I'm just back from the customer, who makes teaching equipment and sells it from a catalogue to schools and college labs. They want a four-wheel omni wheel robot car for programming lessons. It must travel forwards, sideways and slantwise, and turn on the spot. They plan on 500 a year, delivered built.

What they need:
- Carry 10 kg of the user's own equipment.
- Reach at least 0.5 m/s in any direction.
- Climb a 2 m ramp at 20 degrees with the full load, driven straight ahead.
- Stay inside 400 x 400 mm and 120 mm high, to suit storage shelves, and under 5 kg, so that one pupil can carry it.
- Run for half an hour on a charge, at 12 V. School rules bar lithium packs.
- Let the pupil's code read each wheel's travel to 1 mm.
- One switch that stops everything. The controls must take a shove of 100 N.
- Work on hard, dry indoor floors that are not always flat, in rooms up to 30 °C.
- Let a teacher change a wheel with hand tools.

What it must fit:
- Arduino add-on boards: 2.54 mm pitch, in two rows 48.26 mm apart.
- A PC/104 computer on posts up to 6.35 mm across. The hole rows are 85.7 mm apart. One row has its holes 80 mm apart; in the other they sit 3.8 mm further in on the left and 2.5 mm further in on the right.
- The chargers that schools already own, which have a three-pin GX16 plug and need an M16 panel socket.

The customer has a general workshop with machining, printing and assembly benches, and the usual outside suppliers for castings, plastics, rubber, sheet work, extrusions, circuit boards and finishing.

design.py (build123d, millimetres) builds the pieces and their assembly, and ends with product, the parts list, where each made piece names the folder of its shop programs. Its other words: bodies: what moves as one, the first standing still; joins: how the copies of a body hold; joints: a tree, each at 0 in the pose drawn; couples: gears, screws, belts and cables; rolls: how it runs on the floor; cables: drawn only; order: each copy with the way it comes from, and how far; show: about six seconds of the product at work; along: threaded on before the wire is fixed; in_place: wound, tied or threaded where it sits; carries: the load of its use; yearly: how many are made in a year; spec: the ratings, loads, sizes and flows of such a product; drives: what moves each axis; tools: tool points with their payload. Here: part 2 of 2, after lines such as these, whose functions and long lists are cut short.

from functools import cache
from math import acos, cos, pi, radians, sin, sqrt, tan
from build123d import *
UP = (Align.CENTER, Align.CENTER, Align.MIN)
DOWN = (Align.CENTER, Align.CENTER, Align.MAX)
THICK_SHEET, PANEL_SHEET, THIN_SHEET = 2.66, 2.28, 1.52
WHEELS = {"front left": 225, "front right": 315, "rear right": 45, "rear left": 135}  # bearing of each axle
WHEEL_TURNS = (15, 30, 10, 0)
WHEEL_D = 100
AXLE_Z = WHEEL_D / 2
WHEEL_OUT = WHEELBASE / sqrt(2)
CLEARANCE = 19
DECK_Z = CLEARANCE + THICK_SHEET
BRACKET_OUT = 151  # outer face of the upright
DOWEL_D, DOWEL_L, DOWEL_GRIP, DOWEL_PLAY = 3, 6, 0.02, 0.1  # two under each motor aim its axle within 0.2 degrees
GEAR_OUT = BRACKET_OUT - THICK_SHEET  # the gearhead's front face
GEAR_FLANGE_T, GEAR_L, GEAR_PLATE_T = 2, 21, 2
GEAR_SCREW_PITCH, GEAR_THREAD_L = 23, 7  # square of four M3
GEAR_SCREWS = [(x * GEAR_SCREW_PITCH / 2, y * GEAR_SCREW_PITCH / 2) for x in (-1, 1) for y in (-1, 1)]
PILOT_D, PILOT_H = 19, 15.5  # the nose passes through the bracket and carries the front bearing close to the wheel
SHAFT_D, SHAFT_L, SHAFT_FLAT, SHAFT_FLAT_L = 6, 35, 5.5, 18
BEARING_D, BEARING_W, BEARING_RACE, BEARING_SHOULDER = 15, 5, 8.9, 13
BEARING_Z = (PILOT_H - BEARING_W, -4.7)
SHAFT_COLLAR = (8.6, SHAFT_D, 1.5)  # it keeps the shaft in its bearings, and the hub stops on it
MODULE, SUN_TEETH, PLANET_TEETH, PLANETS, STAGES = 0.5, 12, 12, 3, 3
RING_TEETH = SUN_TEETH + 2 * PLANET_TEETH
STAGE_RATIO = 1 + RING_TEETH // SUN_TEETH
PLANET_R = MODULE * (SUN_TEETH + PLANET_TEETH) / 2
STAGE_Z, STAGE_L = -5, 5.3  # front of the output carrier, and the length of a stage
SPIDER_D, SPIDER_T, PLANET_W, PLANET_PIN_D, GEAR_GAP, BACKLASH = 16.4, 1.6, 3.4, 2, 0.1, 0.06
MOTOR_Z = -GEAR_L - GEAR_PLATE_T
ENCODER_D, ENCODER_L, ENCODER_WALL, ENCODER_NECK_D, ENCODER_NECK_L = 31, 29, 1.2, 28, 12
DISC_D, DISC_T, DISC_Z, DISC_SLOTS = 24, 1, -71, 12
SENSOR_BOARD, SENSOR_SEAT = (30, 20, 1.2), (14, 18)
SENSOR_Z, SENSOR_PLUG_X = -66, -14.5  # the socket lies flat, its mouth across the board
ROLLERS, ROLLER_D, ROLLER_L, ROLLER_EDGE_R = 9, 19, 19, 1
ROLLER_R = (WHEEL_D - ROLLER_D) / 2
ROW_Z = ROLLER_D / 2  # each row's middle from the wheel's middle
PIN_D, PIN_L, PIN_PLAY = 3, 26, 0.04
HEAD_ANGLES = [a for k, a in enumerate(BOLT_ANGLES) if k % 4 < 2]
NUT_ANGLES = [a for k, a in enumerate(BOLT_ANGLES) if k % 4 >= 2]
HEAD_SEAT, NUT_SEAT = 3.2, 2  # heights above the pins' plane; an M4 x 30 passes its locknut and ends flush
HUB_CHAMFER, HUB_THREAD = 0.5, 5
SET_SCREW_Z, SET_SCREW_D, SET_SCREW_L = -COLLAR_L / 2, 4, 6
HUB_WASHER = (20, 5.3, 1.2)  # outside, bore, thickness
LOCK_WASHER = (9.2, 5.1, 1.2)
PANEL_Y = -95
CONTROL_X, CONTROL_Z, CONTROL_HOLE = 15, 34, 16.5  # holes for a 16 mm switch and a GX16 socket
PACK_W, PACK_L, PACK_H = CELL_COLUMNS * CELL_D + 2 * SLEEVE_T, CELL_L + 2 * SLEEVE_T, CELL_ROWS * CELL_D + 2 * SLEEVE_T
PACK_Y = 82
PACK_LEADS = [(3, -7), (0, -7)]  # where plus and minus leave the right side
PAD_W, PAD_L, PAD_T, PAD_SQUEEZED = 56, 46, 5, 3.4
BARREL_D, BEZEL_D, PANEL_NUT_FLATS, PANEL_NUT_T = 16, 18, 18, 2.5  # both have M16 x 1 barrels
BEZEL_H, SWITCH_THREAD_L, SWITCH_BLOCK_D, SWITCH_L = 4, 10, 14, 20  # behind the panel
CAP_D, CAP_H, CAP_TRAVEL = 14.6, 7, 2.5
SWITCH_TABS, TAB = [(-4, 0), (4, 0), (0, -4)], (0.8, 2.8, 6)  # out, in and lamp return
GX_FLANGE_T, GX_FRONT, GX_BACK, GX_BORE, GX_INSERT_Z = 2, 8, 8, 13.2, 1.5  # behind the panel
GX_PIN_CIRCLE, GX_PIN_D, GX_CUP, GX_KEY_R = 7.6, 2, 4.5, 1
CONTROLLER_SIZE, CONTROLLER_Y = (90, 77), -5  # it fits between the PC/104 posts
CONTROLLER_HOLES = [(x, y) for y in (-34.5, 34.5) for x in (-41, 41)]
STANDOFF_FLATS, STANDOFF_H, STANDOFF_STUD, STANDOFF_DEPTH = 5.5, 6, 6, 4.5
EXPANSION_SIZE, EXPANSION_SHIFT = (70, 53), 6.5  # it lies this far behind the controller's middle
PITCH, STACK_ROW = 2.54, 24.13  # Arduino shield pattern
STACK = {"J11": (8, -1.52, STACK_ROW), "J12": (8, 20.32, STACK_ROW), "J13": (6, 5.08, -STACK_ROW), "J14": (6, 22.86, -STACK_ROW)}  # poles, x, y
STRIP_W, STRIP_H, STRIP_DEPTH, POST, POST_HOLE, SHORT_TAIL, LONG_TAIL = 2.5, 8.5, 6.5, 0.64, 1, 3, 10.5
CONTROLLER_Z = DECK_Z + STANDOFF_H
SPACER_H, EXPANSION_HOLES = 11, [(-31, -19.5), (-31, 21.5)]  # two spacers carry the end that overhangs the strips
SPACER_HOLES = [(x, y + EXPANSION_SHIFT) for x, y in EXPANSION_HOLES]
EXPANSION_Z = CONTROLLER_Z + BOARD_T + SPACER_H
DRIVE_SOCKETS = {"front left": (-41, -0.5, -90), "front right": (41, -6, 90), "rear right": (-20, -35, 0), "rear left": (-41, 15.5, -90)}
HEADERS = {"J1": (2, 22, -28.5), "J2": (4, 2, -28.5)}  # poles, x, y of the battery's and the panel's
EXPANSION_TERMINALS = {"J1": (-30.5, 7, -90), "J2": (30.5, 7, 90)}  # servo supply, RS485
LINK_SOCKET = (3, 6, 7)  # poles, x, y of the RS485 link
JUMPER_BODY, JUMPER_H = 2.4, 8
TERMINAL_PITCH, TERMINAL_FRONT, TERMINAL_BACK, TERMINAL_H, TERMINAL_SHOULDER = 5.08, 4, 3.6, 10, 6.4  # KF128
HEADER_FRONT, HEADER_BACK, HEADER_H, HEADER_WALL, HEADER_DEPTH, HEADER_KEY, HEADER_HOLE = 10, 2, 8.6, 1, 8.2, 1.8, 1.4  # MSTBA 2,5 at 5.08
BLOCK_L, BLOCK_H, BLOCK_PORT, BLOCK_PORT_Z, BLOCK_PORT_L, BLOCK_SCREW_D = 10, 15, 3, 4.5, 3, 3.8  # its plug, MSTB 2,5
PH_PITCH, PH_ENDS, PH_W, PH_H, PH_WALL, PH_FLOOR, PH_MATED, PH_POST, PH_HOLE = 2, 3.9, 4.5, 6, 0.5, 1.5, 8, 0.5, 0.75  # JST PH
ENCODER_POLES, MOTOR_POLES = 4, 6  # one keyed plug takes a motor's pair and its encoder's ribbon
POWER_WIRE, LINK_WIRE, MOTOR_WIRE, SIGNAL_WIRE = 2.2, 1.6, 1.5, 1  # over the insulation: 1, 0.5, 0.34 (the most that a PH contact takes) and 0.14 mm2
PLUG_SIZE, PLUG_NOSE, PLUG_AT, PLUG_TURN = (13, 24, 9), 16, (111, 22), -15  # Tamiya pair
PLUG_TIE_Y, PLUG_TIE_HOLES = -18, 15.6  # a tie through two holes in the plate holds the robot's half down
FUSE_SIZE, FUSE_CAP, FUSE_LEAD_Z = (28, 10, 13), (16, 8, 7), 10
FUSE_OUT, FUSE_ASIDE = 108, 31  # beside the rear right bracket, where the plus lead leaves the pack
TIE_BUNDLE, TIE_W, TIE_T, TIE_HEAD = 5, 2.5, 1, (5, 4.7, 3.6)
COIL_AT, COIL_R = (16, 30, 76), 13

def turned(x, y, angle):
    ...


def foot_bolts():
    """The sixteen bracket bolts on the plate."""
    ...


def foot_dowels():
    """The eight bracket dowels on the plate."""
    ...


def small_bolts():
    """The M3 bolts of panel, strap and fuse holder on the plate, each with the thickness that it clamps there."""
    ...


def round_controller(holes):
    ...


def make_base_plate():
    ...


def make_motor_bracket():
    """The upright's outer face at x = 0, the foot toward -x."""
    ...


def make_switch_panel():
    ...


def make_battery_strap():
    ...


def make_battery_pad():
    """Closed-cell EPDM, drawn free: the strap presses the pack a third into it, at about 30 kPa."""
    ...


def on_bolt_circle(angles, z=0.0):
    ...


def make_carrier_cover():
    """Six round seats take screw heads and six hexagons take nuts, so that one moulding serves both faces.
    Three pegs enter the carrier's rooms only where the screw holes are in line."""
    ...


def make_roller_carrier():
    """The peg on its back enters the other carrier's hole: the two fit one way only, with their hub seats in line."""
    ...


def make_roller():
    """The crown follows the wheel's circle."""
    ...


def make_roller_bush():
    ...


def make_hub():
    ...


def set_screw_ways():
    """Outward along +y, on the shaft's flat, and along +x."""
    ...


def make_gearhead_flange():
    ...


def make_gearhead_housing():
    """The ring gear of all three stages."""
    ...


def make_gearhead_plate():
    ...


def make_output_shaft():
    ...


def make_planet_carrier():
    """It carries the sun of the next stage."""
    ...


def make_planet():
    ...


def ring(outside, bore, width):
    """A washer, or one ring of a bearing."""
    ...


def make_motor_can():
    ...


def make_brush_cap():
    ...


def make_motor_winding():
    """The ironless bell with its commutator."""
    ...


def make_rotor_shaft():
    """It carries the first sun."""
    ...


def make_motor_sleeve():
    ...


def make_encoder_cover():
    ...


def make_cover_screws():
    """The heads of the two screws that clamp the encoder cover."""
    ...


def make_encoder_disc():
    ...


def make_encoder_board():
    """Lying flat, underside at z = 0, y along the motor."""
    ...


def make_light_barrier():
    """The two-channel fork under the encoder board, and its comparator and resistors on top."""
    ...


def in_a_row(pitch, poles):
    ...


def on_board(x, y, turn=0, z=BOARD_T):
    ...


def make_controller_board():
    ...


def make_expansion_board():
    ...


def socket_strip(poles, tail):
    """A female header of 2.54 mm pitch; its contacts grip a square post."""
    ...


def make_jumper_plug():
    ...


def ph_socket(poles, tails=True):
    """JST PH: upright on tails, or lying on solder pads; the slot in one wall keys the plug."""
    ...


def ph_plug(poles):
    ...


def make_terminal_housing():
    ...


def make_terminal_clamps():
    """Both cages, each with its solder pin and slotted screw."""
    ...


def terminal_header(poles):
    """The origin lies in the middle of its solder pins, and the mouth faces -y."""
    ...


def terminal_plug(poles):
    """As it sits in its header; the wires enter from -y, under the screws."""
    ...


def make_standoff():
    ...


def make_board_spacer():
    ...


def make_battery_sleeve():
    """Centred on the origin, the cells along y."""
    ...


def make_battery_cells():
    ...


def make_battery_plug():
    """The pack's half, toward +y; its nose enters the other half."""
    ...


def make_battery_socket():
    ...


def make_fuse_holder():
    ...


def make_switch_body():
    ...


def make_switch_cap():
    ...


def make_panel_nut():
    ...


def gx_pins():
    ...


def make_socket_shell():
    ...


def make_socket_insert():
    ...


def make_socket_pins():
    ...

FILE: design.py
def make_cable_tie():
    """Closed round a bundle that runs along z, the head toward +y."""
    with BuildPart() as tie:
        Cylinder(TIE_BUNDLE / 2 + TIE_T, TIE_W)
        with Locations((0, TIE_BUNDLE / 2 + TIE_HEAD[2] / 2)):
            Box(TIE_HEAD[0], TIE_HEAD[2], TIE_HEAD[1])
            Box(TIE_T, TIE_HEAD[0] + 1, TIE_W, align=(Align.CENTER, Align.MIN, Align.CENTER))
        Hole(TIE_BUNDLE / 2)
    return tie.part


def make_plug_tie():
    """Closed round the battery socket and through the plate, whose top is z = 0; the head lies toward -x."""
    width, _, height = PLUG_SIZE
    with BuildPart() as tie:
        with BuildSketch(Plane.XZ):
            with Locations((0, -THICK_SHEET - TIE_T)):
                RectangleRounded(width + 2 * TIE_T, height + THICK_SHEET + 2 * TIE_T, TIE_T, align=(Align.CENTER, Align.MIN))
            with Locations((0, -THICK_SHEET)):
                Rectangle(width, height + THICK_SHEET, align=(Align.CENTER, Align.MIN), mode=Mode.SUBTRACT)
        extrude(amount=TIE_W / 2, both=True)
        with Locations((-width / 2, 0, height / 2)):
            Box(TIE_HEAD[2], TIE_HEAD[1], TIE_HEAD[0], align=(Align.MAX, Align.CENTER, Align.CENTER))
    return tie.part


# ======== Standard fasteners
def pan_screw(d, length):
    """ISO 7045."""
    head, high = {3: (5.6, 2.4), 4: (8, 3.1)}[d]
    with BuildPart() as screw:
        Cylinder(head / 2, high, align=UP)
        fillet(screw.edges().sort_by(Axis.Z)[-1], high / 2)
        Cylinder(d / 2, length, align=DOWN)
        with Locations((0, 0, high)), PolarLocations(0, 2, angular_range=180):
            Box(d, d / 5, high, mode=Mode.SUBTRACT)
    return screw.part


def socket_screw(d, length, key, head=0.0):
    """ISO 4762 with a head, ISO 4026 without."""
    with BuildPart() as screw:
        Cylinder(d / 2, length, align=DOWN)
        chamfer(screw.edges().sort_by(Axis.Z)[0], d / 9)
        if head:
            Cylinder(head / 2, d, align=UP)
            chamfer(screw.edges().sort_by(Axis.Z)[-1], d / 12)
        with BuildSketch(screw.faces().sort_by(Axis.Z)[-1]):
            RegularPolygon(key / 2, 6, major_radius=False)
        extrude(amount=-d / 2, mode=Mode.SUBTRACT)
    return screw.part


def hexagon_nut(d, locking=False):
    """ISO 4032, or ISO 10511 with its nylon collar."""
    flats, high, collar = {3: (5.5, 2.4, 4), 4: (7, 3.2, 5)}[d]
    with BuildPart() as nut:
        with BuildSketch():
            RegularPolygon(flats / 2, 6, major_radius=False)
        extrude(amount=high)
        if locking:
            Cylinder(flats / 2 - 0.2, collar, align=UP)
            fillet(nut.edges().sort_by(Axis.Z)[-1], d / 5)
        Hole(d / 2)
    return nut.part


def dowel(d, length):
    """ISO 2338."""
    with BuildPart() as pin:
        Cylinder(d / 2, length, align=UP)
        chamfer(pin.edges().filter_by(GeomType.CIRCLE), d / 10)
    return pin.part


# ======== Where the copies stand
OVER = Rot(180, 0, 0)
axles = [Plane((0, 0, AXLE_Z), x_dir=turned(0, 1, a), z_dir=turned(1, 0, a)).location for a in WHEELS.values()]
drives = [axle * Pos(0, 0, GEAR_OUT) for axle in axles]
wheels = [axle * Pos(0, 0, WHEEL_OUT) * Rot(0, 0, turn) for axle, turn in zip(axles, WHEEL_TURNS)]
rows = [wheel * Rot(0, flip, 0) * Pos(0, 0, ROW_Z) for wheel in wheels for flip in (0, 180)]
rollers = [row * Rot(0, 0, 360 * k / ROLLERS) * Pos(ROLLER_R, 0, 0) * Rot(90, 0, 0) for row in rows for k in range(ROLLERS)]
hubs = [wheel * Pos(0, 0, -ROW_Z) for wheel in wheels]
set_screw_tops = (SHAFT_FLAT - SHAFT_D / 2 + SET_SCREW_L, SHAFT_D / 2 + SET_SCREW_L)
washers = [wheel * Pos(0, 0, ROW_Z) for wheel in wheels]
# Stage 0 is the output; each stage behind it, and at last the rotor, turns four times as far.
stage_turns = [[turn * STAGE_RATIO**stage for stage in range(STAGES + 1)] for turn in WHEEL_TURNS]
outputs = [drive * Rot(0, 0, turns[0]) for drive, turns in zip(drives, stage_turns)]
rotors = [drive * Rot(0, 0, turns[STAGES]) for drive, turns in zip(drives, stage_turns)]
spiders = [[drive * Pos(0, 0, STAGE_Z - stage * STAGE_L) * Rot(0, 0, turns[stage]) for stage in range(STAGES)] for drive, turns in zip(drives, stage_turns)]
PLANET_RATIO = -RING_TEETH / PLANET_TEETH
planets = [place * Rot(0, 0, 360 * k / PLANETS) * Pos(PLANET_R, 0, -SPIDER_T - GEAR_GAP) * Rot(0, 0, PLANET_RATIO * turn) for places, turns in zip(spiders, stage_turns) for place, turn in zip(places, turns) for k in range(PLANETS)]
sensor_boards = [drive * Pos(0, ENCODER_D / 2, SENSOR_Z) * Rot(-90, 0, 0) for drive in drives]
motor_sockets = [board * Plane.YZ.location * Pos(0, SENSOR_BOARD[2] + PH_W / 2, SENSOR_PLUG_X) for board in sensor_boards]
panel_face = Pos(0, PANEL_Y, DECK_Z + CONTROL_Z) * Rot(90, 0, 0)
switch, charger = panel_face * Pos(-CONTROL_X, 0), panel_face * Pos(CONTROL_X, 0)
controller, expansion = Pos(0, CONTROLLER_Y, CONTROLLER_Z), Pos(0, CONTROLLER_Y + EXPANSION_SHIFT, EXPANSION_Z)
board_screws = [controller * on_board(*at) for at in CONTROLLER_HOLES] + [controller * Pos(at) * OVER for at in SPACER_HOLES] + [expansion * on_board(*at) for at in EXPANSION_HOLES]
terminals = [expansion * on_board(*at) for at in EXPANSION_TERMINALS.values()]
drive_sockets = [controller * on_board(*DRIVE_SOCKETS[name]) for name in WHEELS]
battery_header, panel_header = (controller * on_board(x, y) for _, x, y in HEADERS.values())
BATTERY_POLES, PANEL_POLES = (poles for poles, _, _ in HEADERS.values())
lower_strips = {n: [controller * on_board(x, y + EXPANSION_SHIFT) for poles, x, y in STACK.values() if poles == n] for n in (8, 6)}
upper_strips = {n: [expansion * on_board(x, y) for poles, x, y in STACK.values() if poles == n] for n in (8, 6)}
link_strip = expansion * on_board(*LINK_SOCKET[1:])
jumper_ways = [upper_strips[8][0] * in_a_row(PITCH, 8)[2], *(upper_strips[8][1] * way for way in in_a_row(PITCH, 8)[6:])]  # D13, D1, D0
jumper_plugs = [way * Pos(0, 0, STRIP_H) for way in jumper_ways + [link_strip * way for way in in_a_row(PITCH, LINK_SOCKET[0])]]
pack = Pos(0, PACK_Y, DECK_Z + PAD_SQUEEZED + PACK_H / 2)
battery_plug = Pos(*PLUG_AT, DECK_Z) * Rot(0, 0, PLUG_TURN)
fuse = Rot(0, 0, WHEELS["rear right"]) * Pos(FUSE_OUT, FUSE_ASIDE, DECK_Z) * Rot(0, 0, 180)

# ======== Harness: the loose loops of the wires, by points above the plate
MOTOR_WAYS = {  # from the motor's plug: the way that pair and ribbon share, then the pair's own, then the ribbon's own; all pass clear of the PC/104 posts
    "front left": ([(-53, -61, 74), (-51, -52, 80), (-60, -36, 76), (-79, -23, 60), (-95, -12, 52)], [(-86, 2, 48), (-58, 2, 50)], [(-82, -4, 54), (-56, -7, 56)]),
    "front right": ([(66, -50, 71), (76, -34, 66), (86, -16, 52), (90, 2, 44), (72, 10, 47)], [(54, 0, 50)], [(48, 6, 59), (26, 2, 67), (16, -8, 64), (31, -12, 58)]),
    "rear right": ([(50, 66, 72), (27, 75, 74), (-14, 66, 70), (-44, 44, 70), (-70, 28, 58), (-92, 20, 42)],
                   [(-111, 2, 32), (-112, -20, 42), (-98, -36, 64), (-78, -44, 80), (-52, -68, 82), (-32, -60, 70), (-26, -46, 54)],
                   [(-100, 2, 32), (-84, -16, 32), (-62, -20, 44), (-42, -28, 56), (-24, -36, 56)]),
    "rear left": ([(-66, 50, 71), (-78, 41, 66), (-89, 36, 53), (-102, 30, 38)], [(-104, 14, 28), (-86, 6, 28), (-66, 12, 38), (-50, 16, 49)], [(-94, 14, 33), (-72, 7, 39), (-52, 8, 50)]),
}
TIES = [("front left", 3), ("front right", 4), ("rear right", 3), ("rear right", 5), ("rear left", 2)]  # wheel and point of its shared way
PACK_WAY = [(88, 83, 30), (107, 68, 28), (111, 61, 27)]
SUPPLY_WAY = [(98, -22, 26), (80, -44, 26), (58, -62, 26), (34, -71, 29)]
SWITCH_WAY = [(3, -66, 31), (-15, -75, 29), (-33, -78, 36), (-39, -67, 43), (-28, -57, 51)]


def headings(points):
    points = [Vector(p) for p in points]
    return [(after - before).normalized() for before, after in zip([points[0], *points], [*points[1:], points[-1]])]


def mouth(place, x, y, z, way=(0, 0, 1)):
    """Where a wire leaves a piece, and the way it leaves."""
    point = (place * Pos(x, y, z)).position
    return point, (place * Pos(x, y, z) * Pos(way)).position - point


def wire(d, colour, start, way, end, aside=0.0, above=0.0):
    """One core from mouth to mouth; aside and above shift it within its bundle."""
    through = [(start[0], start[1])]
    for point, heading in zip(way, headings([start[0], *way, end[0]])[1:]):
        side = heading.cross(Vector(0, 0, 1)).normalized() if aside or above else Vector()
        through.append((Vector(point) + side * aside + side.cross(heading) * above, heading))
    through.append((end[0], -end[1]))
    return {"d": d, "finish": f"{colour} plastic", "through": [["frame", list(point), list(heading)] for point, heading in through]}


def clamp(header, poles, pole):
    return mouth(header, (pole - (poles - 1) / 2) * TERMINAL_PITCH, BLOCK_PORT_L - HEADER_FRONT - BLOCK_L, BLOCK_PORT_Z, (0, -1, 0))


def contact(socket, poles, pole):
    return mouth(socket, (pole - (poles - 1) / 2) * PH_PITCH, 0, PH_MATED)


def motor_wires():
    """Each core joins the like poles of its two plugs."""
    cores = []
    for name, *sockets in zip(WHEELS, motor_sockets, drive_sockets):
        shared, pair, ribbon = MOTOR_WAYS[name]
        ends = [[contact(socket, MOTOR_POLES, pole) for socket in sockets] for pole in range(MOTOR_POLES)]
        for pole, colour in enumerate(("red", "black")):
            cores.append(wire(MOTOR_WIRE, colour, ends[pole][0], shared + pair, ends[pole][1], (pole - 0.5) * MOTOR_WIRE, 1))
        for pole in range(ENCODER_POLES):
            cores.append(wire(SIGNAL_WIRE, "white", ends[2 + pole][0], shared + ribbon, ends[2 + pole][1], (pole - 1.5) * SIGNAL_WIRE, -0.6))
    return cores


def battery_wires():
    """Plus runs through the fuse, and then through the -x way of both halves of the Tamiya pair."""
    width, length, height = PLUG_SIZE
    plus, minus = (mouth(pack, PACK_W / 2, y, z, (1, 0, 0)) for y, z in PACK_LEADS)
    fuse_in, fuse_out = (mouth(fuse, side * FUSE_SIZE[0] / 2, 0, FUSE_LEAD_Z, (side, 0, 0)) for side in (1, -1))
    ways = (-width / 4, width / 4)
    to_plug = [mouth(battery_plug, x, length - 4, height / 2, (0, 1, 0)) for x in ways]
    from_plug = [mouth(battery_plug, x, -length, height / 2, (0, -1, 0)) for x in ways]
    return [
        wire(POWER_WIRE, "red", plus, [], fuse_in),
        wire(POWER_WIRE, "red", fuse_out, [(80, 109, 31), (83, 90, 31), *PACK_WAY], to_plug[0], POWER_WIRE / 2),
        wire(POWER_WIRE, "black", minus, [(50, 81, 28), (63, 91, 28), (75, 94, 27), *PACK_WAY], to_plug[1], -POWER_WIRE / 2),
        *(wire(POWER_WIRE, colour, from_plug[pole], SUPPLY_WAY, clamp(battery_header, BATTERY_POLES, pole), above=(0.5 - pole) * POWER_WIRE) for pole, colour in enumerate(("red", "black"))),
    ]


def panel_wires():
    """Soldered to switch and socket on the bench; all four leads end in the panel's plug."""
    switched, live, lamp = (mouth(switch, x, y, -SWITCH_L - TAB[2], (0, 0, -1)) for x, y in SWITCH_TABS)
    spare, charge_plus, charge_minus = (mouth(charger * pin, 0, 0, -GX_BACK - GX_CUP, (0, 0, -1)) for pin in gx_pins())
    ground, charge, load, battery = (clamp(panel_header, PANEL_POLES, pole) for pole in range(PANEL_POLES))
    return [
        wire(POWER_WIRE, "red", battery, [*SWITCH_WAY, (-16, -62, 55)], live, -POWER_WIRE / 2),
        wire(POWER_WIRE, "red", load, SWITCH_WAY, switched, POWER_WIRE / 2),
        wire(LINK_WIRE, "red", charge_plus, [(6, -70, 48)], charge),
        wire(LINK_WIRE, "black", charge_minus, [(14, -68, 52), (0, -63, 44)], ground),
        wire(SIGNAL_WIRE, "black", lamp, [(-10, -63, 51), (4, -68, 55)], charge_minus),
    ]


def jumper_wires():
    """Each has about two spare turns in the coil above the boards."""
    cores = []
    for k, colour in enumerate(("yellow", "blue", "yellow")):
        first, last, step = (180, -405, -45) if k == 0 else (0, 855, 45)
        radius = COIL_R + (k - 1) * SIGNAL_WIRE * 1.2
        turns = [Vector(COIL_AT) + Vector(radius * cos(radians(a)), SIGNAL_WIRE * (1 - abs(a - first) / 360), radius * sin(radians(a))) for a in range(first + step, last + step, step)]
        cores.append(wire(SIGNAL_WIRE, colour, mouth(jumper_plugs[k], 0, 0, JUMPER_H), turns, mouth(jumper_plugs[k + 3], 0, 0, JUMPER_H)))
    return cores


def tie_place(way, k):
    heading = headings(way)[k]
    return Plane(way[k], x_dir=Vector(0, 0, 1).cross(heading), z_dir=heading).location


ties = [tie_place(MOTOR_WAYS[name][0] + MOTOR_WAYS[name][1], k) for name, k in TIES]
ties += [tie_place(SWITCH_WAY, 2), Pos(COIL_AT) * Pos(COIL_R, 0, 0) * Rot(0, 0, -90)]


if __name__ == "__main__":
    bracket, hub, cover, carrier = make_motor_bracket(), make_hub(), make_carrier_cover(), make_roller_carrier()
    roller, bush, pin = make_roller(), make_roller_bush(), dowel(PIN_D, PIN_L)
    flange, housing, gear_plate, output = make_gearhead_flange(), make_gearhead_housing(), make_gearhead_plate(), make_output_shaft()
    planet, planet_carrier = make_planet(), make_planet_carrier()
    outer_ring, inner_ring = ring(BEARING_D, BEARING_RACE + 0.04, BEARING_W), ring(BEARING_RACE, SHAFT_D, BEARING_W)
    can, brush_cap, winding, rotor, sleeve = make_motor_can(), make_brush_cap(), make_motor_winding(), make_rotor_shaft(), make_motor_sleeve()
    encoder_cover, cover_screws, disc, encoder_board, barrier = make_encoder_cover(), make_cover_screws(), make_encoder_disc(), make_encoder_board(), make_light_barrier()
    motor_socket, drive_socket, motor_plug = ph_socket(MOTOR_POLES, tails=False), ph_socket(MOTOR_POLES), ph_plug(MOTOR_POLES)
    terminal, clamps, jumper, standoff, panel_nut, tie = make_terminal_housing(), make_terminal_clamps(), make_jumper_plug(), make_standoff(), make_panel_nut(), make_cable_tie()
    spacer, shaft_collar, bracket_dowel = make_board_spacer(), ring(*SHAFT_COLLAR), dowel(DOWEL_D, DOWEL_L)
    short_strips, long_strips = ({n: socket_strip(n, tail) for n in (8, 6)} for tail in (SHORT_TAIL, LONG_TAIL))
    m4x12, m4x30, m3x10, m3x5 = pan_screw(4, 12), pan_screw(4, 30), pan_screw(3, 10), pan_screw(3, 5)
    m4_locknut, m3_nut, m3_locknut = hexagon_nut(4, True), hexagon_nut(3), hexagon_nut(3, True)
    hub_screw, set_screw = socket_screw(HUB_THREAD, 10, 4, 8.5), socket_screw(SET_SCREW_D, SET_SCREW_L, 2)
    hub_washer, lock_washer = ring(*HUB_WASHER), ring(*LOCK_WASHER)
    assembly = Compound(children=[
        Pos(0, 0, CLEARANCE) * make_base_plate(),  # Base plate-1
        *[Rot(0, 0, a) * Pos(BRACKET_OUT, 0, DECK_Z) * bracket for a in WHEELS.values()],  # Motor bracket
        *[Pos(x, y, CLEARANCE) * bracket_dowel for x, y in foot_dowels()],  # Bracket dowel
        *[Pos(x, y, CLEARANCE) * OVER * m4x12 for x, y in foot_bolts()],  # Bracket screw
        *[Pos(x, y, DECK_Z + THICK_SHEET) * m4_locknut for x, y in foot_bolts()],  # Bracket nut
        *[drive * flange for drive in drives],  # Gearhead flange
        *[drive * housing for drive in drives],  # Gearhead housing
        *[drive * gear_plate for drive in drives],  # Gearhead plate
        *[drive * Pos(0, 0, z) * outer_ring for drive in drives for z in BEARING_Z],  # Bearing outer ring
        *[drive * Pos(0, 0, z) * inner_ring for drive in drives for z in BEARING_Z],  # Bearing inner ring
        *[place * output for place in outputs],  # Output shaft
        *[place * Pos(0, 0, PILOT_H) * shaft_collar for place in outputs],  # Shaft collar
        *[places[1] * planet_carrier for places in spiders],  # Second-stage carrier
        *[places[2] * planet_carrier for places in spiders],  # First-stage carrier
        *[place * planet for place in planets],  # Planet
        *[drive * Pos(0, 0, MOTOR_Z) * can for drive in drives],  # Motor can
        *[drive * Pos(0, 0, MOTOR_Z) * brush_cap for drive in drives],  # Brush cap
        *[drive * Pos(0, 0, MOTOR_Z) * sleeve for drive in drives],  # Motor sleeve
        *[place * rotor for place in rotors],  # Rotor shaft
        *[place * Pos(0, 0, MOTOR_Z) * winding for place in rotors],  # Motor winding
        *[place * Pos(0, 0, DISC_Z) * disc for place in rotors],  # Encoder disc
        *[drive * encoder_cover for drive in drives],  # Encoder cover
        *[drive * cover_screws for drive in drives],  # Cover screws
        *[place * encoder_board for place in sensor_boards],  # Encoder board
        *[place * barrier for place in sensor_boards],  # Light barrier
        *[place * motor_socket for place in motor_sockets],  # Motor socket
        *[place * motor_plug for place in motor_sockets + drive_sockets],  # Motor plug
        *[drive * Pos(x, y, THICK_SHEET) * m3x10 for drive in drives for x, y in GEAR_SCREWS],  # Gearhead screw
        *[place * hub for place in hubs],  # Hub
        *[place * way * Pos(0, 0, top) * set_screw for place in hubs for way, top in zip(set_screw_ways(), set_screw_tops)],  # Set screw
        *[row * OVER * carrier for row in rows],  # Roller carrier
        *[row * cover for row in rows],  # Carrier cover
        *[place * roller for place in rollers],  # Roller
        *[place * bush for place in rollers],  # Roller bush
        *[place * Pos(0, 0, -PIN_L / 2) * pin for place in rollers],  # Roller pin
        *[row * seat * m4x30 for row in rows[::2] for seat in on_bolt_circle(HEAD_ANGLES, HEAD_SEAT)],  # Wheel screw
        *[row * seat * Rot(0, 0, 30) * m4_locknut for row in rows[1::2] for seat in on_bolt_circle(NUT_ANGLES, NUT_SEAT)],  # Wheel nut
        *[place * hub_washer for place in washers],  # Hub washer
        *[place * Pos(0, 0, HUB_WASHER[2]) * lock_washer for place in washers],  # Lock washer
        *[place * Pos(0, 0, HUB_WASHER[2] + LOCK_WASHER[2]) * hub_screw for place in washers],  # Hub screw
        Pos(0, PANEL_Y, DECK_Z) * make_switch_panel(),  # Switch panel-1
        switch * make_switch_body(),  # Switch body-1
        switch * make_switch_cap(),  # Switch cap-1
        switch * Pos(0, 0, -PANEL_SHEET) * panel_nut,  # Switch nut-1
        charger * make_socket_shell(),  # Charging socket shell-1
        charger * make_socket_insert(),  # Charging socket insert-1
        charger * make_socket_pins(),  # Charging socket pins-1
        charger * Pos(0, 0, -PANEL_SHEET) * panel_nut,  # Charging socket nut-1
        Pos(0, PACK_Y, DECK_Z) * make_battery_pad(),  # Battery pad-1
        pack * make_battery_sleeve(),  # Battery sleeve-1
        pack * make_battery_cells(),  # Battery cells-1
        Pos(0, PACK_Y, DECK_Z) * make_battery_strap(),  # Battery strap-1
        *[Pos(x, y, CLEARANCE) * OVER * m3x10 for x, y in small_bolts()],  # Deck screw
        *[Pos(x, y, DECK_Z + clamped) * m3_locknut for (x, y), clamped in small_bolts().items()],  # Deck nut
        battery_plug * make_battery_plug(),  # Battery plug-1
        battery_plug * make_battery_socket(),  # Battery socket-1
        battery_plug * Pos(0, PLUG_TIE_Y) * make_plug_tie(),  # Plug tie-1
        fuse * make_fuse_holder(),  # Fuse holder-1
        *[Pos(x, y, DECK_Z) * standoff for x, y in round_controller(CONTROLLER_HOLES)],  # Standoff
        *[Pos(x, y, CLEARANCE) * OVER * m3_nut for x, y in round_controller(CONTROLLER_HOLES)],  # Standoff nut
        *[controller * on_board(*at) * spacer for at in SPACER_HOLES],  # Board spacer
        *[place * m3x5 for place in board_screws],  # Board screw
        controller * make_controller_board(),  # Controller board-1
        expansion * make_expansion_board(),  # Expansion board-1
        *[place * terminal for place in terminals],  # Terminal housing
        *[place * clamps for place in terminals],  # Terminal clamps
        *[place * drive_socket for place in drive_sockets],  # Drive socket
        battery_header * terminal_header(BATTERY_POLES),  # Battery header-1
        battery_header * terminal_plug(BATTERY_POLES),  # Battery terminal plug-1
        panel_header * terminal_header(PANEL_POLES),  # Panel header-1
        panel_header * terminal_plug(PANEL_POLES),  # Panel terminal plug-1
        *[place * short_strips[8] for place in lower_strips[8]],  # Long socket strip
        *[place * short_strips[6] for place in lower_strips[6]],  # Short socket strip
        *[place * long_strips[8] for place in upper_strips[8]],  # Long stacking strip
        *[place * long_strips[6] for place in upper_strips[6]],  # Short stacking strip
        link_strip * socket_strip(LINK_SOCKET[0], SHORT_TAIL),  # Link socket-1
        *[place * jumper for place in jumper_plugs],  # Jumper plug
        *[place * tie for place in ties],  # Cable tie
    ])


# ======== The product
def copies(name, count, group=0):
    """The names of one group of so many copies."""
    return [f"{name}-{group * count + k + 1}" for k in range(count)]


def each(k, *names):
    return [f"{name}-{k + 1}" for name in names]


def way_of(place, axis=(0, 0, 1)):
    return list(mouth(place, 0, 0, 0, axis)[1])


def hinge(name, on, place):
    return {"name": name, "type": "hinge", "on": on, "moves": name, "at": list(place.position), "axis": way_of(place)}


def tread(k):
    """The rollers of one wheel, from the one that is level with the axle."""
    numbers = range(2 * ROLLERS * k, 2 * ROLLERS * (k + 1))
    return [f"Roller-{n + 1}" for n in sorted(numbers, key=lambda n: abs(rollers[n].position.Z - AXLE_Z))]


def put(names, way=None, travel=30):
    return {"put": names, "from": list(way), "travel": travel} if way else {"put": names}


def bought(name, material, finish, grams, **more):
    return {"bought": name, "material": material, "finish": finish, "grams": grams, **more}


def thread(male, d, pitch, start, end, at=(0, 0)):
    return {"male": male, "d": d, "pitch": pitch, "from": [at[0], at[1], start], "to": [at[0], at[1], end]}


ABOVE, BELOW, FRONT, BACK = (0, 0, 1), (0, 0, -1), (0, -1, 0), (0, 1, 0)
GEARMOTOR = "coreless gear motor 2342, 12 V 17 W, with planetary gearbox 64:1, 120 rpm, long nose with two 696 ball bearings, and optical encoder 12 CPR"
SWITCH = "latching push switch 16 mm, round red cap, lit 12 V, 10 A"
CHARGING_SOCKET = "GX16 panel socket, 3 pins, front flange, 125 V, 7 A"
BATTERY = "NiMH battery pack 12 V 1800 mAh, 10 AA cells, with a 70 C thermal cut-out"
TAMIYA = "Tamiya plug and socket, 2 poles, 15 A"
TERMINAL = "KF128 board screw terminal, 2 poles at 5.08 mm, 300 V, 10 A"
GEARMOTOR_CASE = ("Gearhead flange", "Gearhead housing", "Gearhead plate", "Motor can", "Brush cap", "Motor sleeve", "Encoder cover", "Cover screws", "Encoder board", "Light barrier", "Motor socket")
ROTOR = ("Rotor shaft", "Motor winding", "Encoder disc")
CARRIERS = ("Second-stage carrier", "First-stage carrier")
# 20 degrees of slope ask 0.26 N m a wheel of the empty robot. With the full payload it climbs, edge first, 15 degrees for good and 20 for ten seconds.
RATED_TORQUE, PEAK_TORQUE, WHEEL_SPEED = 0.85, 1.2, 720  # N m at 1.4 A and at the drivers' limit, a mean of 2 A; degrees a second
PAYLOAD_KG = 10

bodies, joints, couples, joins, drive_steps, wheel_steps = {"frame": ["Base plate-1"]}, [], [], [], [], []
for k, side in enumerate(WHEELS):
    wheel, outward, inward = f"{side} wheel", way_of(axles[k]), way_of(axles[k], BELOW)
    bodies[wheel] = [*each(k, "Output shaft", "Shaft collar", "Hub", "Hub washer", "Lock washer", "Hub screw"), *copies("Bearing inner ring", 2, k), *copies("Set screw", 2, k), *copies("Roller carrier", 2, k),
                     *copies("Carrier cover", 2, k), *copies("Roller pin", 2 * ROLLERS, k), *copies("Wheel screw", 6, k), *copies("Wheel nut", 6, k)]
    joints.append(hinge(wheel, "frame", wheels[k]))

    # The gear train, from the output back to the rotor
    train = [(wheel, f"Output shaft-{k + 1}"), *((f"{side} {name.lower()}", f"{name}-{k + 1}") for name in CARRIERS), (f"{side} rotor", f"Rotor shaft-{k + 1}")]
    for stage, ((body, spider_copy), (sun_body, sun_copy)) in enumerate(zip(train, train[1:])):
        last = stage == STAGES - 1
        bodies[sun_body] = each(k, *ROTOR) if last else [sun_copy]
        joints.append(hinge(sun_body, "frame", drives[k] * Pos(0, 0, MOTOR_Z) if last else spiders[k][stage + 1]))
        couples.append({"follows": sun_body, "drive": body, "ratio": STAGE_RATIO, "between": [sun_copy, spider_copy], "unit": True})
        for n in range(PLANETS):
            number, name = (k * STAGES + stage) * PLANETS + n, f"{side} planet {STAGES - stage}{'abc'[n]}"
            bodies[name] = each(number, "Planet")
            joints.append(hinge(name, body, planets[number]))
            couples.append({"follows": name, "drive": body, "ratio": PLANET_RATIO, "between": [*bodies[name], spider_copy], "unit": True})
    gearmotor = [*each(k, *GEARMOTOR_CASE, *ROTOR, *CARRIERS, "Output shaft", "Shaft collar"), *copies("Bearing outer ring", 2, k), *copies("Bearing inner ring", 2, k), *copies("Planet", STAGES * PLANETS, k)]
    drive_steps += [put(gearmotor, inward, 40), put(copies("Gearhead screw", 4, k), outward)]
    # Each plug is held by its contacts and a friction ramp
    joins += [each(k, "Motor plug", "Motor socket") + ["press"], each(k + len(WHEELS), "Motor plug") + each(k, "Drive socket") + ["press"]]

    # The wheel is stacked on its outer cover, which lies face down, and is screwed together from below before it is lifted.
    laid = []
    for n in range(2 * ROLLERS * k, 2 * ROLLERS * (k + 1)):
        name = f"{side} roller {n % (2 * ROLLERS) + 1}"
        bodies[name] = each(n, "Roller", "Roller bush")
        joints.append(hinge(name, wheel, rollers[n]))
        joins.append([*bodies[name], "overmould"])
        # The rubber is cured on its bush, not pushed onto it
        wheel_steps.append({"group": name, "steps": [put(each(n, "Roller bush")), put(each(n, "Roller"), way_of(rollers[n])), put(each(n, "Roller pin"), way_of(rollers[n]))]})
        laid.append(put([f"@{name}"], inward))
    (outer_cover, inner_cover), carriers = copies("Carrier cover", 2, k), [put([name], inward) for name in copies("Roller carrier", 2, k)]
    wheel_steps += [
        {"group": wheel, "steps": [put([outer_cover]), *laid[:ROLLERS], *carriers, *laid[ROLLERS:], put([inner_cover], inward),
                                   put(copies("Wheel nut", 6, k), inward), put(copies("Wheel screw", 6, k), outward, 45)]},
        put(each(k, "Hub"), outward, 45),
        *(put([name], way_of(hubs[k] * way), 15) for name, way in zip(copies("Set screw", 2, k), set_screw_ways())),
        put([f"@{wheel}"], outward, 50),
        *(put(each(k, name), outward) for name in ("Hub washer", "Lock washer", "Hub screw")),
    ]
bodies["power button"] = ["Switch cap-1"]  # the switch's own latch holds it in, and its own spring returns it
joints.append({"name": "power button", "type": "slide", "on": "frame", "moves": "power button", "at": list(switch.position), "axis": list(BACK), "range": [0, CAP_TRAVEL]})

controller_sockets = copies("Long socket strip", 2) + copies("Short socket strip", 2) + copies("Drive socket", 4) + each(0, "Battery header", "Panel header")
expansion_sockets = copies("Long stacking strip", 2) + copies("Short stacking strip", 2) + ["Link socket-1"]
board_steps = [
    {"group": "controller board", "steps": [put(["Controller board-1"]), put(controller_sockets, ABOVE), put(copies("Board spacer", 2), ABOVE), put(copies("Board screw", 2, 2), BELOW)]},
    {"group": "expansion board", "steps": [put(["Expansion board-1"]), put(expansion_sockets, ABOVE), *(put(each(k, "Terminal housing", "Terminal clamps"), ABOVE) for k in range(2))]},
]
joins += [[name, "Controller board-1", "solder"] for name in controller_sockets]
joins += [[name, "Expansion board-1", "solder"] for name in expansion_sockets + copies("Terminal clamps", 2)]
joins += [[name, "Base plate-1", "press"] for name in copies("Bracket dowel", 8)]
joins += [[f"{size} stacking strip-{k}", f"{size} socket strip-{k}", "press"] for size in ("Long", "Short") for k in (1, 2)]  # spring contacts grip the posts, here and at the jumpers
joins += [each(0, f"{name} terminal plug", f"{name} header") + ["press"] for name in ("Battery", "Panel")]  # held by their contacts and latches
joins += [[plug, strip, "press"] for plug, strip in zip(copies("Jumper plug", 6), ["Long stacking strip-1"] + 2 * ["Long stacking strip-2"] + 3 * ["Link socket-1"])]
joins += [["Battery pad-1", "Base plate-1", "glue"]]  # the pad is self-adhesive underneath

joins += [["Battery sleeve-1", "Battery pad-1", "rests"]]  # the strap squeezes the pack onto the pad with about 75 N, and its legs and wings stop it all round
joins += [["Charging socket insert-1", f"Charging socket {part}-1", "press"] for part in ("shell", "pins")]  # sold as one, staked and moulded together
joins += [["Plug tie-1", name, "tie"] for name in ("Battery socket-1", "Base plate-1")]
# Set screws, gearhead screws and standoff nuts also have medium threadlocker, which is not listed as a join

product = {
    "name": "Four-wheel omni-drive learning robot",
    "yearly": 500,
    "pieces": {
        "Base plate": {"folder": "base_plate", "material": "aluminium 5052-H32", "finish": "#f5b400 paint"},
        "Switch panel": {"folder": "switch_panel", "material": "aluminium 5052-H32", "finish": "#f5b400 paint"},
        "Battery strap": {"folder": "battery_strap", "material": "aluminium 5052-H32", "finish": "#f5b400 paint"},
        "Battery pad": {"folder": "battery_pad", "material": "foam", "finish": "black foam"},
        "Motor bracket": {"folder": "motor_bracket", "material": "steel DC01", "finish": "black paint"},
        "Hub": {"folder": "hub", "material": "aluminium 6061-T6", "finish": "black anodised"},
        "Roller carrier": {"folder": "roller_carrier", "material": "PA6-GF30", "finish": "#262828 plastic"},
        "Carrier cover": {"folder": "carrier_cover", "material": "PA6-GF30", "finish": "#262828 plastic"},
        "Roller": {"folder": "roller", "material": "rubber NR", "finish": "black rubber"},
        "Roller bush": {"folder": "roller_bush", "material": "brass C360", "finish": "brass"},
        "Controller board": {"folder": "controller_board", "material": "FR4", "finish": "dark green plastic"},
        "Expansion board": {"folder": "expansion_board", "material": "FR4", "finish": "dark green plastic"},
        "Gearhead flange": bought(GEARMOTOR, "zinc", "dark grey paint", 24),
        "Gearhead housing": bought(GEARMOTOR, "sintered steel", "black paint", 72, threads=[thread(False, 3, 0.5, -GEAR_FLANGE_T, -GEAR_FLANGE_T - GEAR_THREAD_L, at) for at in GEAR_SCREWS]),
        "Gearhead plate": bought(GEARMOTOR, "PA6", "white plastic", 2),
        "Bearing outer ring": bought(GEARMOTOR, "bearing steel 100Cr6", "steel", 2.6),
        "Bearing inner ring": bought(GEARMOTOR, "bearing steel 100Cr6", "steel", 1.3),
        "Shaft collar": bought(GEARMOTOR, "steel", "steel", 0.35),
        "Output shaft": bought(GEARMOTOR, "steel C45", "steel", 11.5),
        **{name: bought(GEARMOTOR, "sintered steel", "steel", 3.3) for name in CARRIERS},
        "Planet": bought(GEARMOTOR, "sintered steel", "steel", 0.6),
        "Motor can": bought(GEARMOTOR, "steel", "nickel", 68),
        "Brush cap": bought(GEARMOTOR, "PBT-GF30", "black plastic", 2),
        "Motor sleeve": bought(GEARMOTOR, "aluminium", "black paint", 17),
        "Rotor shaft": bought(GEARMOTOR, "steel", "steel", 4),
        "Motor winding": bought(GEARMOTOR, "copper", "copper", 15),
        "Encoder disc": bought(GEARMOTOR, "acetal (POM)", "black plastic", 0.6),
        "Encoder cover": bought(GEARMOTOR, "PA6-GF30", "black plastic", 9),
        "Cover screws": bought(GEARMOTOR, "brass", "brass", 0.4),
        "Encoder board": bought(GEARMOTOR, "FR4", "#3c9a5c plastic", 1.4),
        "Light barrier": bought(GEARMOTOR, "PC", "black plastic", 0.5),
        "Motor socket": bought(GEARMOTOR, "PA6", "white plastic", 0.3),
        "Motor plug": bought("JST PH plug, 6 poles, 2 A", "PA6", "white plastic", 0.4),
        "Drive socket": bought("JST PH board socket, 6 poles, 2 A", "PA6", "white plastic", 0.3),
        "Battery header": bought("board header for a pluggable terminal, MSTBA 2,5, 2 poles at 5.08 mm, 12 A", "pa66", "#4fb47c plastic", 1),
        "Battery terminal plug": bought("pluggable screw terminal, keyed, MSTB 2,5, 2 poles at 5.08 mm, 12 A", "pa66", "#4fb47c plastic", 3.4),
        "Panel header": bought("board header for a pluggable terminal, MSTBA 2,5, 4 poles at 5.08 mm, 12 A", "pa66", "#4fb47c plastic", 1.8),
        "Panel terminal plug": bought("pluggable screw terminal, keyed, MSTB 2,5, 4 poles at 5.08 mm, 12 A", "pa66", "#4fb47c plastic", 6.7),
        "Terminal housing": bought(TERMINAL, "pa66", "#4fb47c plastic", 0.52),
        "Terminal clamps": bought(TERMINAL, "brass, tinned", "tin", 1.24),
        "Long socket strip": bought("pin header, female 1x8, 2.54 mm pitch, 8.5 mm high, 3 A", "pbt, glass-filled", "black plastic", 0.34),
        "Short socket strip": bought("pin header, female 1x6, 2.54 mm pitch, 8.5 mm high, 3 A", "pbt, glass-filled", "black plastic", 0.26),
        "Long stacking strip": bought("stacking header, female 1x8, 2.54 mm pitch, 10.5 mm tails, 3 A", "pbt, glass-filled", "black plastic", 0.6),
        "Short stacking strip": bought("stacking header, female 1x6, 2.54 mm pitch, 10.5 mm tails, 3 A", "pbt, glass-filled", "black plastic", 0.45),
        "Link socket": bought("pin header, female 1x3, 2.54 mm pitch, 8.5 mm high, 3 A", "pbt, glass-filled", "black plastic", 0.13),
        "Jumper plug": bought("jumper wire plug, 1 pole, 0.64 mm post", "PA6", "black plastic", 0.1),
        "Switch body": bought(SWITCH, "PA6", "black plastic", 6, threads=[thread(True, BARREL_D, 1, 0, -SWITCH_THREAD_L)]),
        "Switch cap": bought(SWITCH, "PC", "#ff3a3a plastic", 1.2),
        "Switch nut": bought(SWITCH, "brass", "nickel", 1.7, threads=[thread(False, BARREL_D, 1, 0, -PANEL_NUT_T)]),
        "Charging socket shell": bought(CHARGING_SOCKET, "zinc", "nickel", 8, threads=[thread(True, BARREL_D, 1, 0, -GX_BACK)]),
        "Charging socket insert": bought(CHARGING_SOCKET, "phenolic", "black plastic", 1.6),
        "Charging socket pins": bought(CHARGING_SOCKET, "brass", "silver", 1.4),
        "Charging socket nut": bought(CHARGING_SOCKET, "brass", "nickel", 1.7, threads=[thread(False, BARREL_D, 1, 0, -PANEL_NUT_T)]),
        "Battery sleeve": bought(BATTERY, "PVC", "#a8dc78 plastic", 6),
        "Battery cells": bought(BATTERY, "steel", "nickel", 280),
        "Battery plug": bought(TAMIYA, "PA6", "white plastic", 3),
        "Battery socket": bought(TAMIYA, "PA6", "white plastic", 3),
        "Fuse holder": bought("in-line holder with mounting lug and mini blade fuse 7.5 A 32 V", "PVC", "black plastic", 7),
        "Cable tie": bought("cable tie 2.5 x 100, nylon, 80 N", "pa66", "natural white nylon", 0.3, flexible=True),
        "Plug tie": bought("cable tie 2.5 x 100, nylon, 80 N", "pa66", "natural white nylon", 0.3, flexible=True),
        "Standoff": bought("brass board pillar M3, 6 mm high with a 6 mm stud", "brass", "brass", 1.4, threads=[thread(True, 3, 0.5, 0, -STANDOFF_STUD), thread(False, 3, 0.5, STANDOFF_H, STANDOFF_H - STANDOFF_DEPTH)]),
        "Board spacer": bought("brass hexagon spacer M3 x 11, female both ends", "brass", "brass", 1.8, threads=[thread(False, 3, 0.5, 0, SPACER_H)]),
        "Hub washer": bought("large or penny washer M5, 20 x 1.2, black steel", "steel", "blackened steel", 2.8),
        "Lock washer": bought("spring lock washer M5, DIN 127 B, 5.1 x 9.2 x 1.2", "spring steel", "zinc steel", 0.4),
        "Roller pin": {"bought": "ISO2338 3x26"},
        "Wheel screw": {"bought": "ISO7045 M4x30"},
        "Wheel nut": {"bought": "ISO10511 M4"},
        "Hub screw": {"bought": "ISO4762 M5x10", "finish": "zinc steel"},
        "Set screw": {"bought": "ISO4026 M4x6"},
        "Gearhead screw": {"bought": "ISO7045 M3x10", "finish": "blackened steel"},
        "Bracket dowel": {"bought": "ISO2338 3x6"},
        "Bracket screw": {"bought": "ISO7045 M4x12"},
        "Bracket nut": {"bought": "ISO10511 M4"},
        "Deck screw": {"bought": "ISO7045 M3x10"},
        "Deck nut": {"bought": "ISO10511 M3"},
        "Standoff nut": {"bought": "ISO4032 M3"},
        "Board screw": {"bought": "ISO7045 M3x5"},
    },
    "bodies": bodies,
    "joins": joins,
    "joints": joints,
    "couples": couples,
    "drives": [{"joint": f"{side} wheel", "by": each(k, "Motor can", "Motor winding"), "rated": RATED_TORQUE, "peak": PEAK_TORQUE, "speed": WHEEL_SPEED} for k, side in enumerate(WHEELS)],
    # No deck is sold with it: the user lays the payload on the plate or stands it on posts. The PC/104 holes are for an add-on computer.
    "tools": [{"on": "Base plate-1", "at": [0, 0, DECK_Z], "payload_kg": PAYLOAD_KG}],
    "carries": [{"on": ["Base plate-1"], "newtons": 10 * PAYLOAD_KG}],
    # Rails. 12 V, 5.8 A rated and 8.2 A at the drivers' limit: the NiMH pack, a 7.5 A fuse 10 mm from its sleeve, the Tamiya pair, controller J1,
    #   out at J2.4 to the latching switch and back at J2.3. The switch is the stop: it cuts boards and drives together.
    #   5 V, 0.4 A of 2 A, controller U4 (step-down): both processors, USB bridge, encoders, RS485, and the ports behind 0.5 A resettable fuses.
    #   3.3 V, 0.05 A, controller U5: the bridges' current reference and the user's pin.
    #   Servos, 5 to 6 V, 3 A: only from the user's own supply at expansion J1.
    #   Charging, 0.9 A: the socket, J2.2, a 1.5 A resettable fuse and a blocking diode. The pack can put only 1.4 mA on the socket's pins.
    # Motors, 1.4 A rated: each has a DRV8251A bridge and a choke on the controller, and one six-pole keyed plug at each end of its lead,
    #   for a red and black pair of 0.34 mm2 and the encoder's four white cores:
    #   front left U7 and J3, front right U8 and J4, rear right U9 and J5, rear left U10 and J6.
    #   The drive processor U2 reads encoders and motor currents, and takes the user's orders by I2C. Its fixed program ramps the speed,
    #   allows 2 A for ten seconds and holds a motor to 1.4 A after that.
    # Three jumper wires link D13, D1 and D0 to the RS485 driver; USB, RS485 and radio reach D0 through a diode each. There are no brakes or fans.
    # Each lead is made up with its plugs on the bench; solder, sleeves and ferrules are not drawn
    "cables": motor_wires() + battery_wires() + panel_wires() + jumper_wires(),
    "order": [
        put(["Base plate-1"]),
        put(copies("Bracket dowel", 8), ABOVE, 15),
        put(copies("Motor bracket", 4), ABOVE, 60),
        put(copies("Bracket screw", 16), BELOW, 15),
        put(copies("Bracket nut", 16), ABOVE, 15),
        *drive_steps,
        {"group": "panel", "steps": [
            put(["Switch panel-1"]),
            put(["Switch body-1", "Switch cap-1"], FRONT, 40),
            put(each(0, "Charging socket shell", "Charging socket insert", "Charging socket pins"), FRONT),
            put(each(0, "Switch nut", "Charging socket nut"), BACK),
        ]},
        put(["@panel"], ABOVE, 60),
        put(copies("Deck screw", 2), BELOW, 15),
        {"put": copies("Deck nut", 2), "path": [[0, 0, 8], [0, 30, 0]]},
        put(copies("Standoff", 4), ABOVE),
        put(copies("Standoff nut", 4), BELOW, 15),
        *board_steps,
        put(["@controller board"], ABOVE, 60),
        put(copies("Board screw", 4), ABOVE),
        put(["@expansion board"], ABOVE, 50),
        put(copies("Board screw", 2, 3), ABOVE),
        *wheel_steps,
        put(["Battery pad-1"], ABOVE),
        put(["Battery sleeve-1", "Battery cells-1"], ABOVE, 60),
        put(["Battery strap-1"], ABOVE, 60),
        put(["Fuse holder-1"], ABOVE, 60),
        put(copies("Deck screw", 7)[2:], BELOW, 15),
        put(copies("Deck nut", 7)[2:], ABOVE, 50),
        *({"put": [name], "path": [[5 * v for v in way_of(socket)], [0, 0, 15]]} for name, socket in zip(copies("Motor plug", 4), motor_sockets)),
        put(copies("Motor plug", 4, 1), ABOVE, 15),
        *({"put": [f"{name} terminal plug-1"], "path": [[0, -HEADER_DEPTH - 1, 0], [0, 0, 50]]} for name in ("Panel", "Battery")),
        *(put([name], ABOVE, 15) for name in copies("Jumper plug", 6)),
        put(["Battery plug-1", "Battery socket-1"], ABOVE, 60),
        {"put": ["Plug tie-1", *copies("Cable tie", len(ties))], "in_place": "tied"},
    ],
    "rolls": {"along": [0, -1, 0], "wheels": [[f"{side} wheel", *tread(k)] for k, side in enumerate(WHEELS)]},
    "show": [
        {"move": {"power button": CAP_TRAVEL}, "seconds": 0.4},
        {"light": True, "seconds": 0.3},
        {"move": {"roll": 450}, "seconds": 1.8},
        {"move": {"roll": -300}, "seconds": 2.5},
        {"move": {"roll": 0}, "seconds": 1.3},
    ],
    # Half an hour means 43 W on average; all four motors at their rating empty the pack in 19 minutes.
    "spec": {"grams": 4000, "size": [None, None, WHEEL_D], "volts": 12, "watts": 68, "run_hours": 0.5, "loads": [
        {"on": "Switch panel-1", "newtons": 100, "way": list(BACK), "at": [0, PANEL_Y, DECK_Z + CONTROL_Z]},
        *({"joint": f"{side} wheel", "newton_metres": PEAK_TORQUE} for side in WHEELS),
    ]},
}
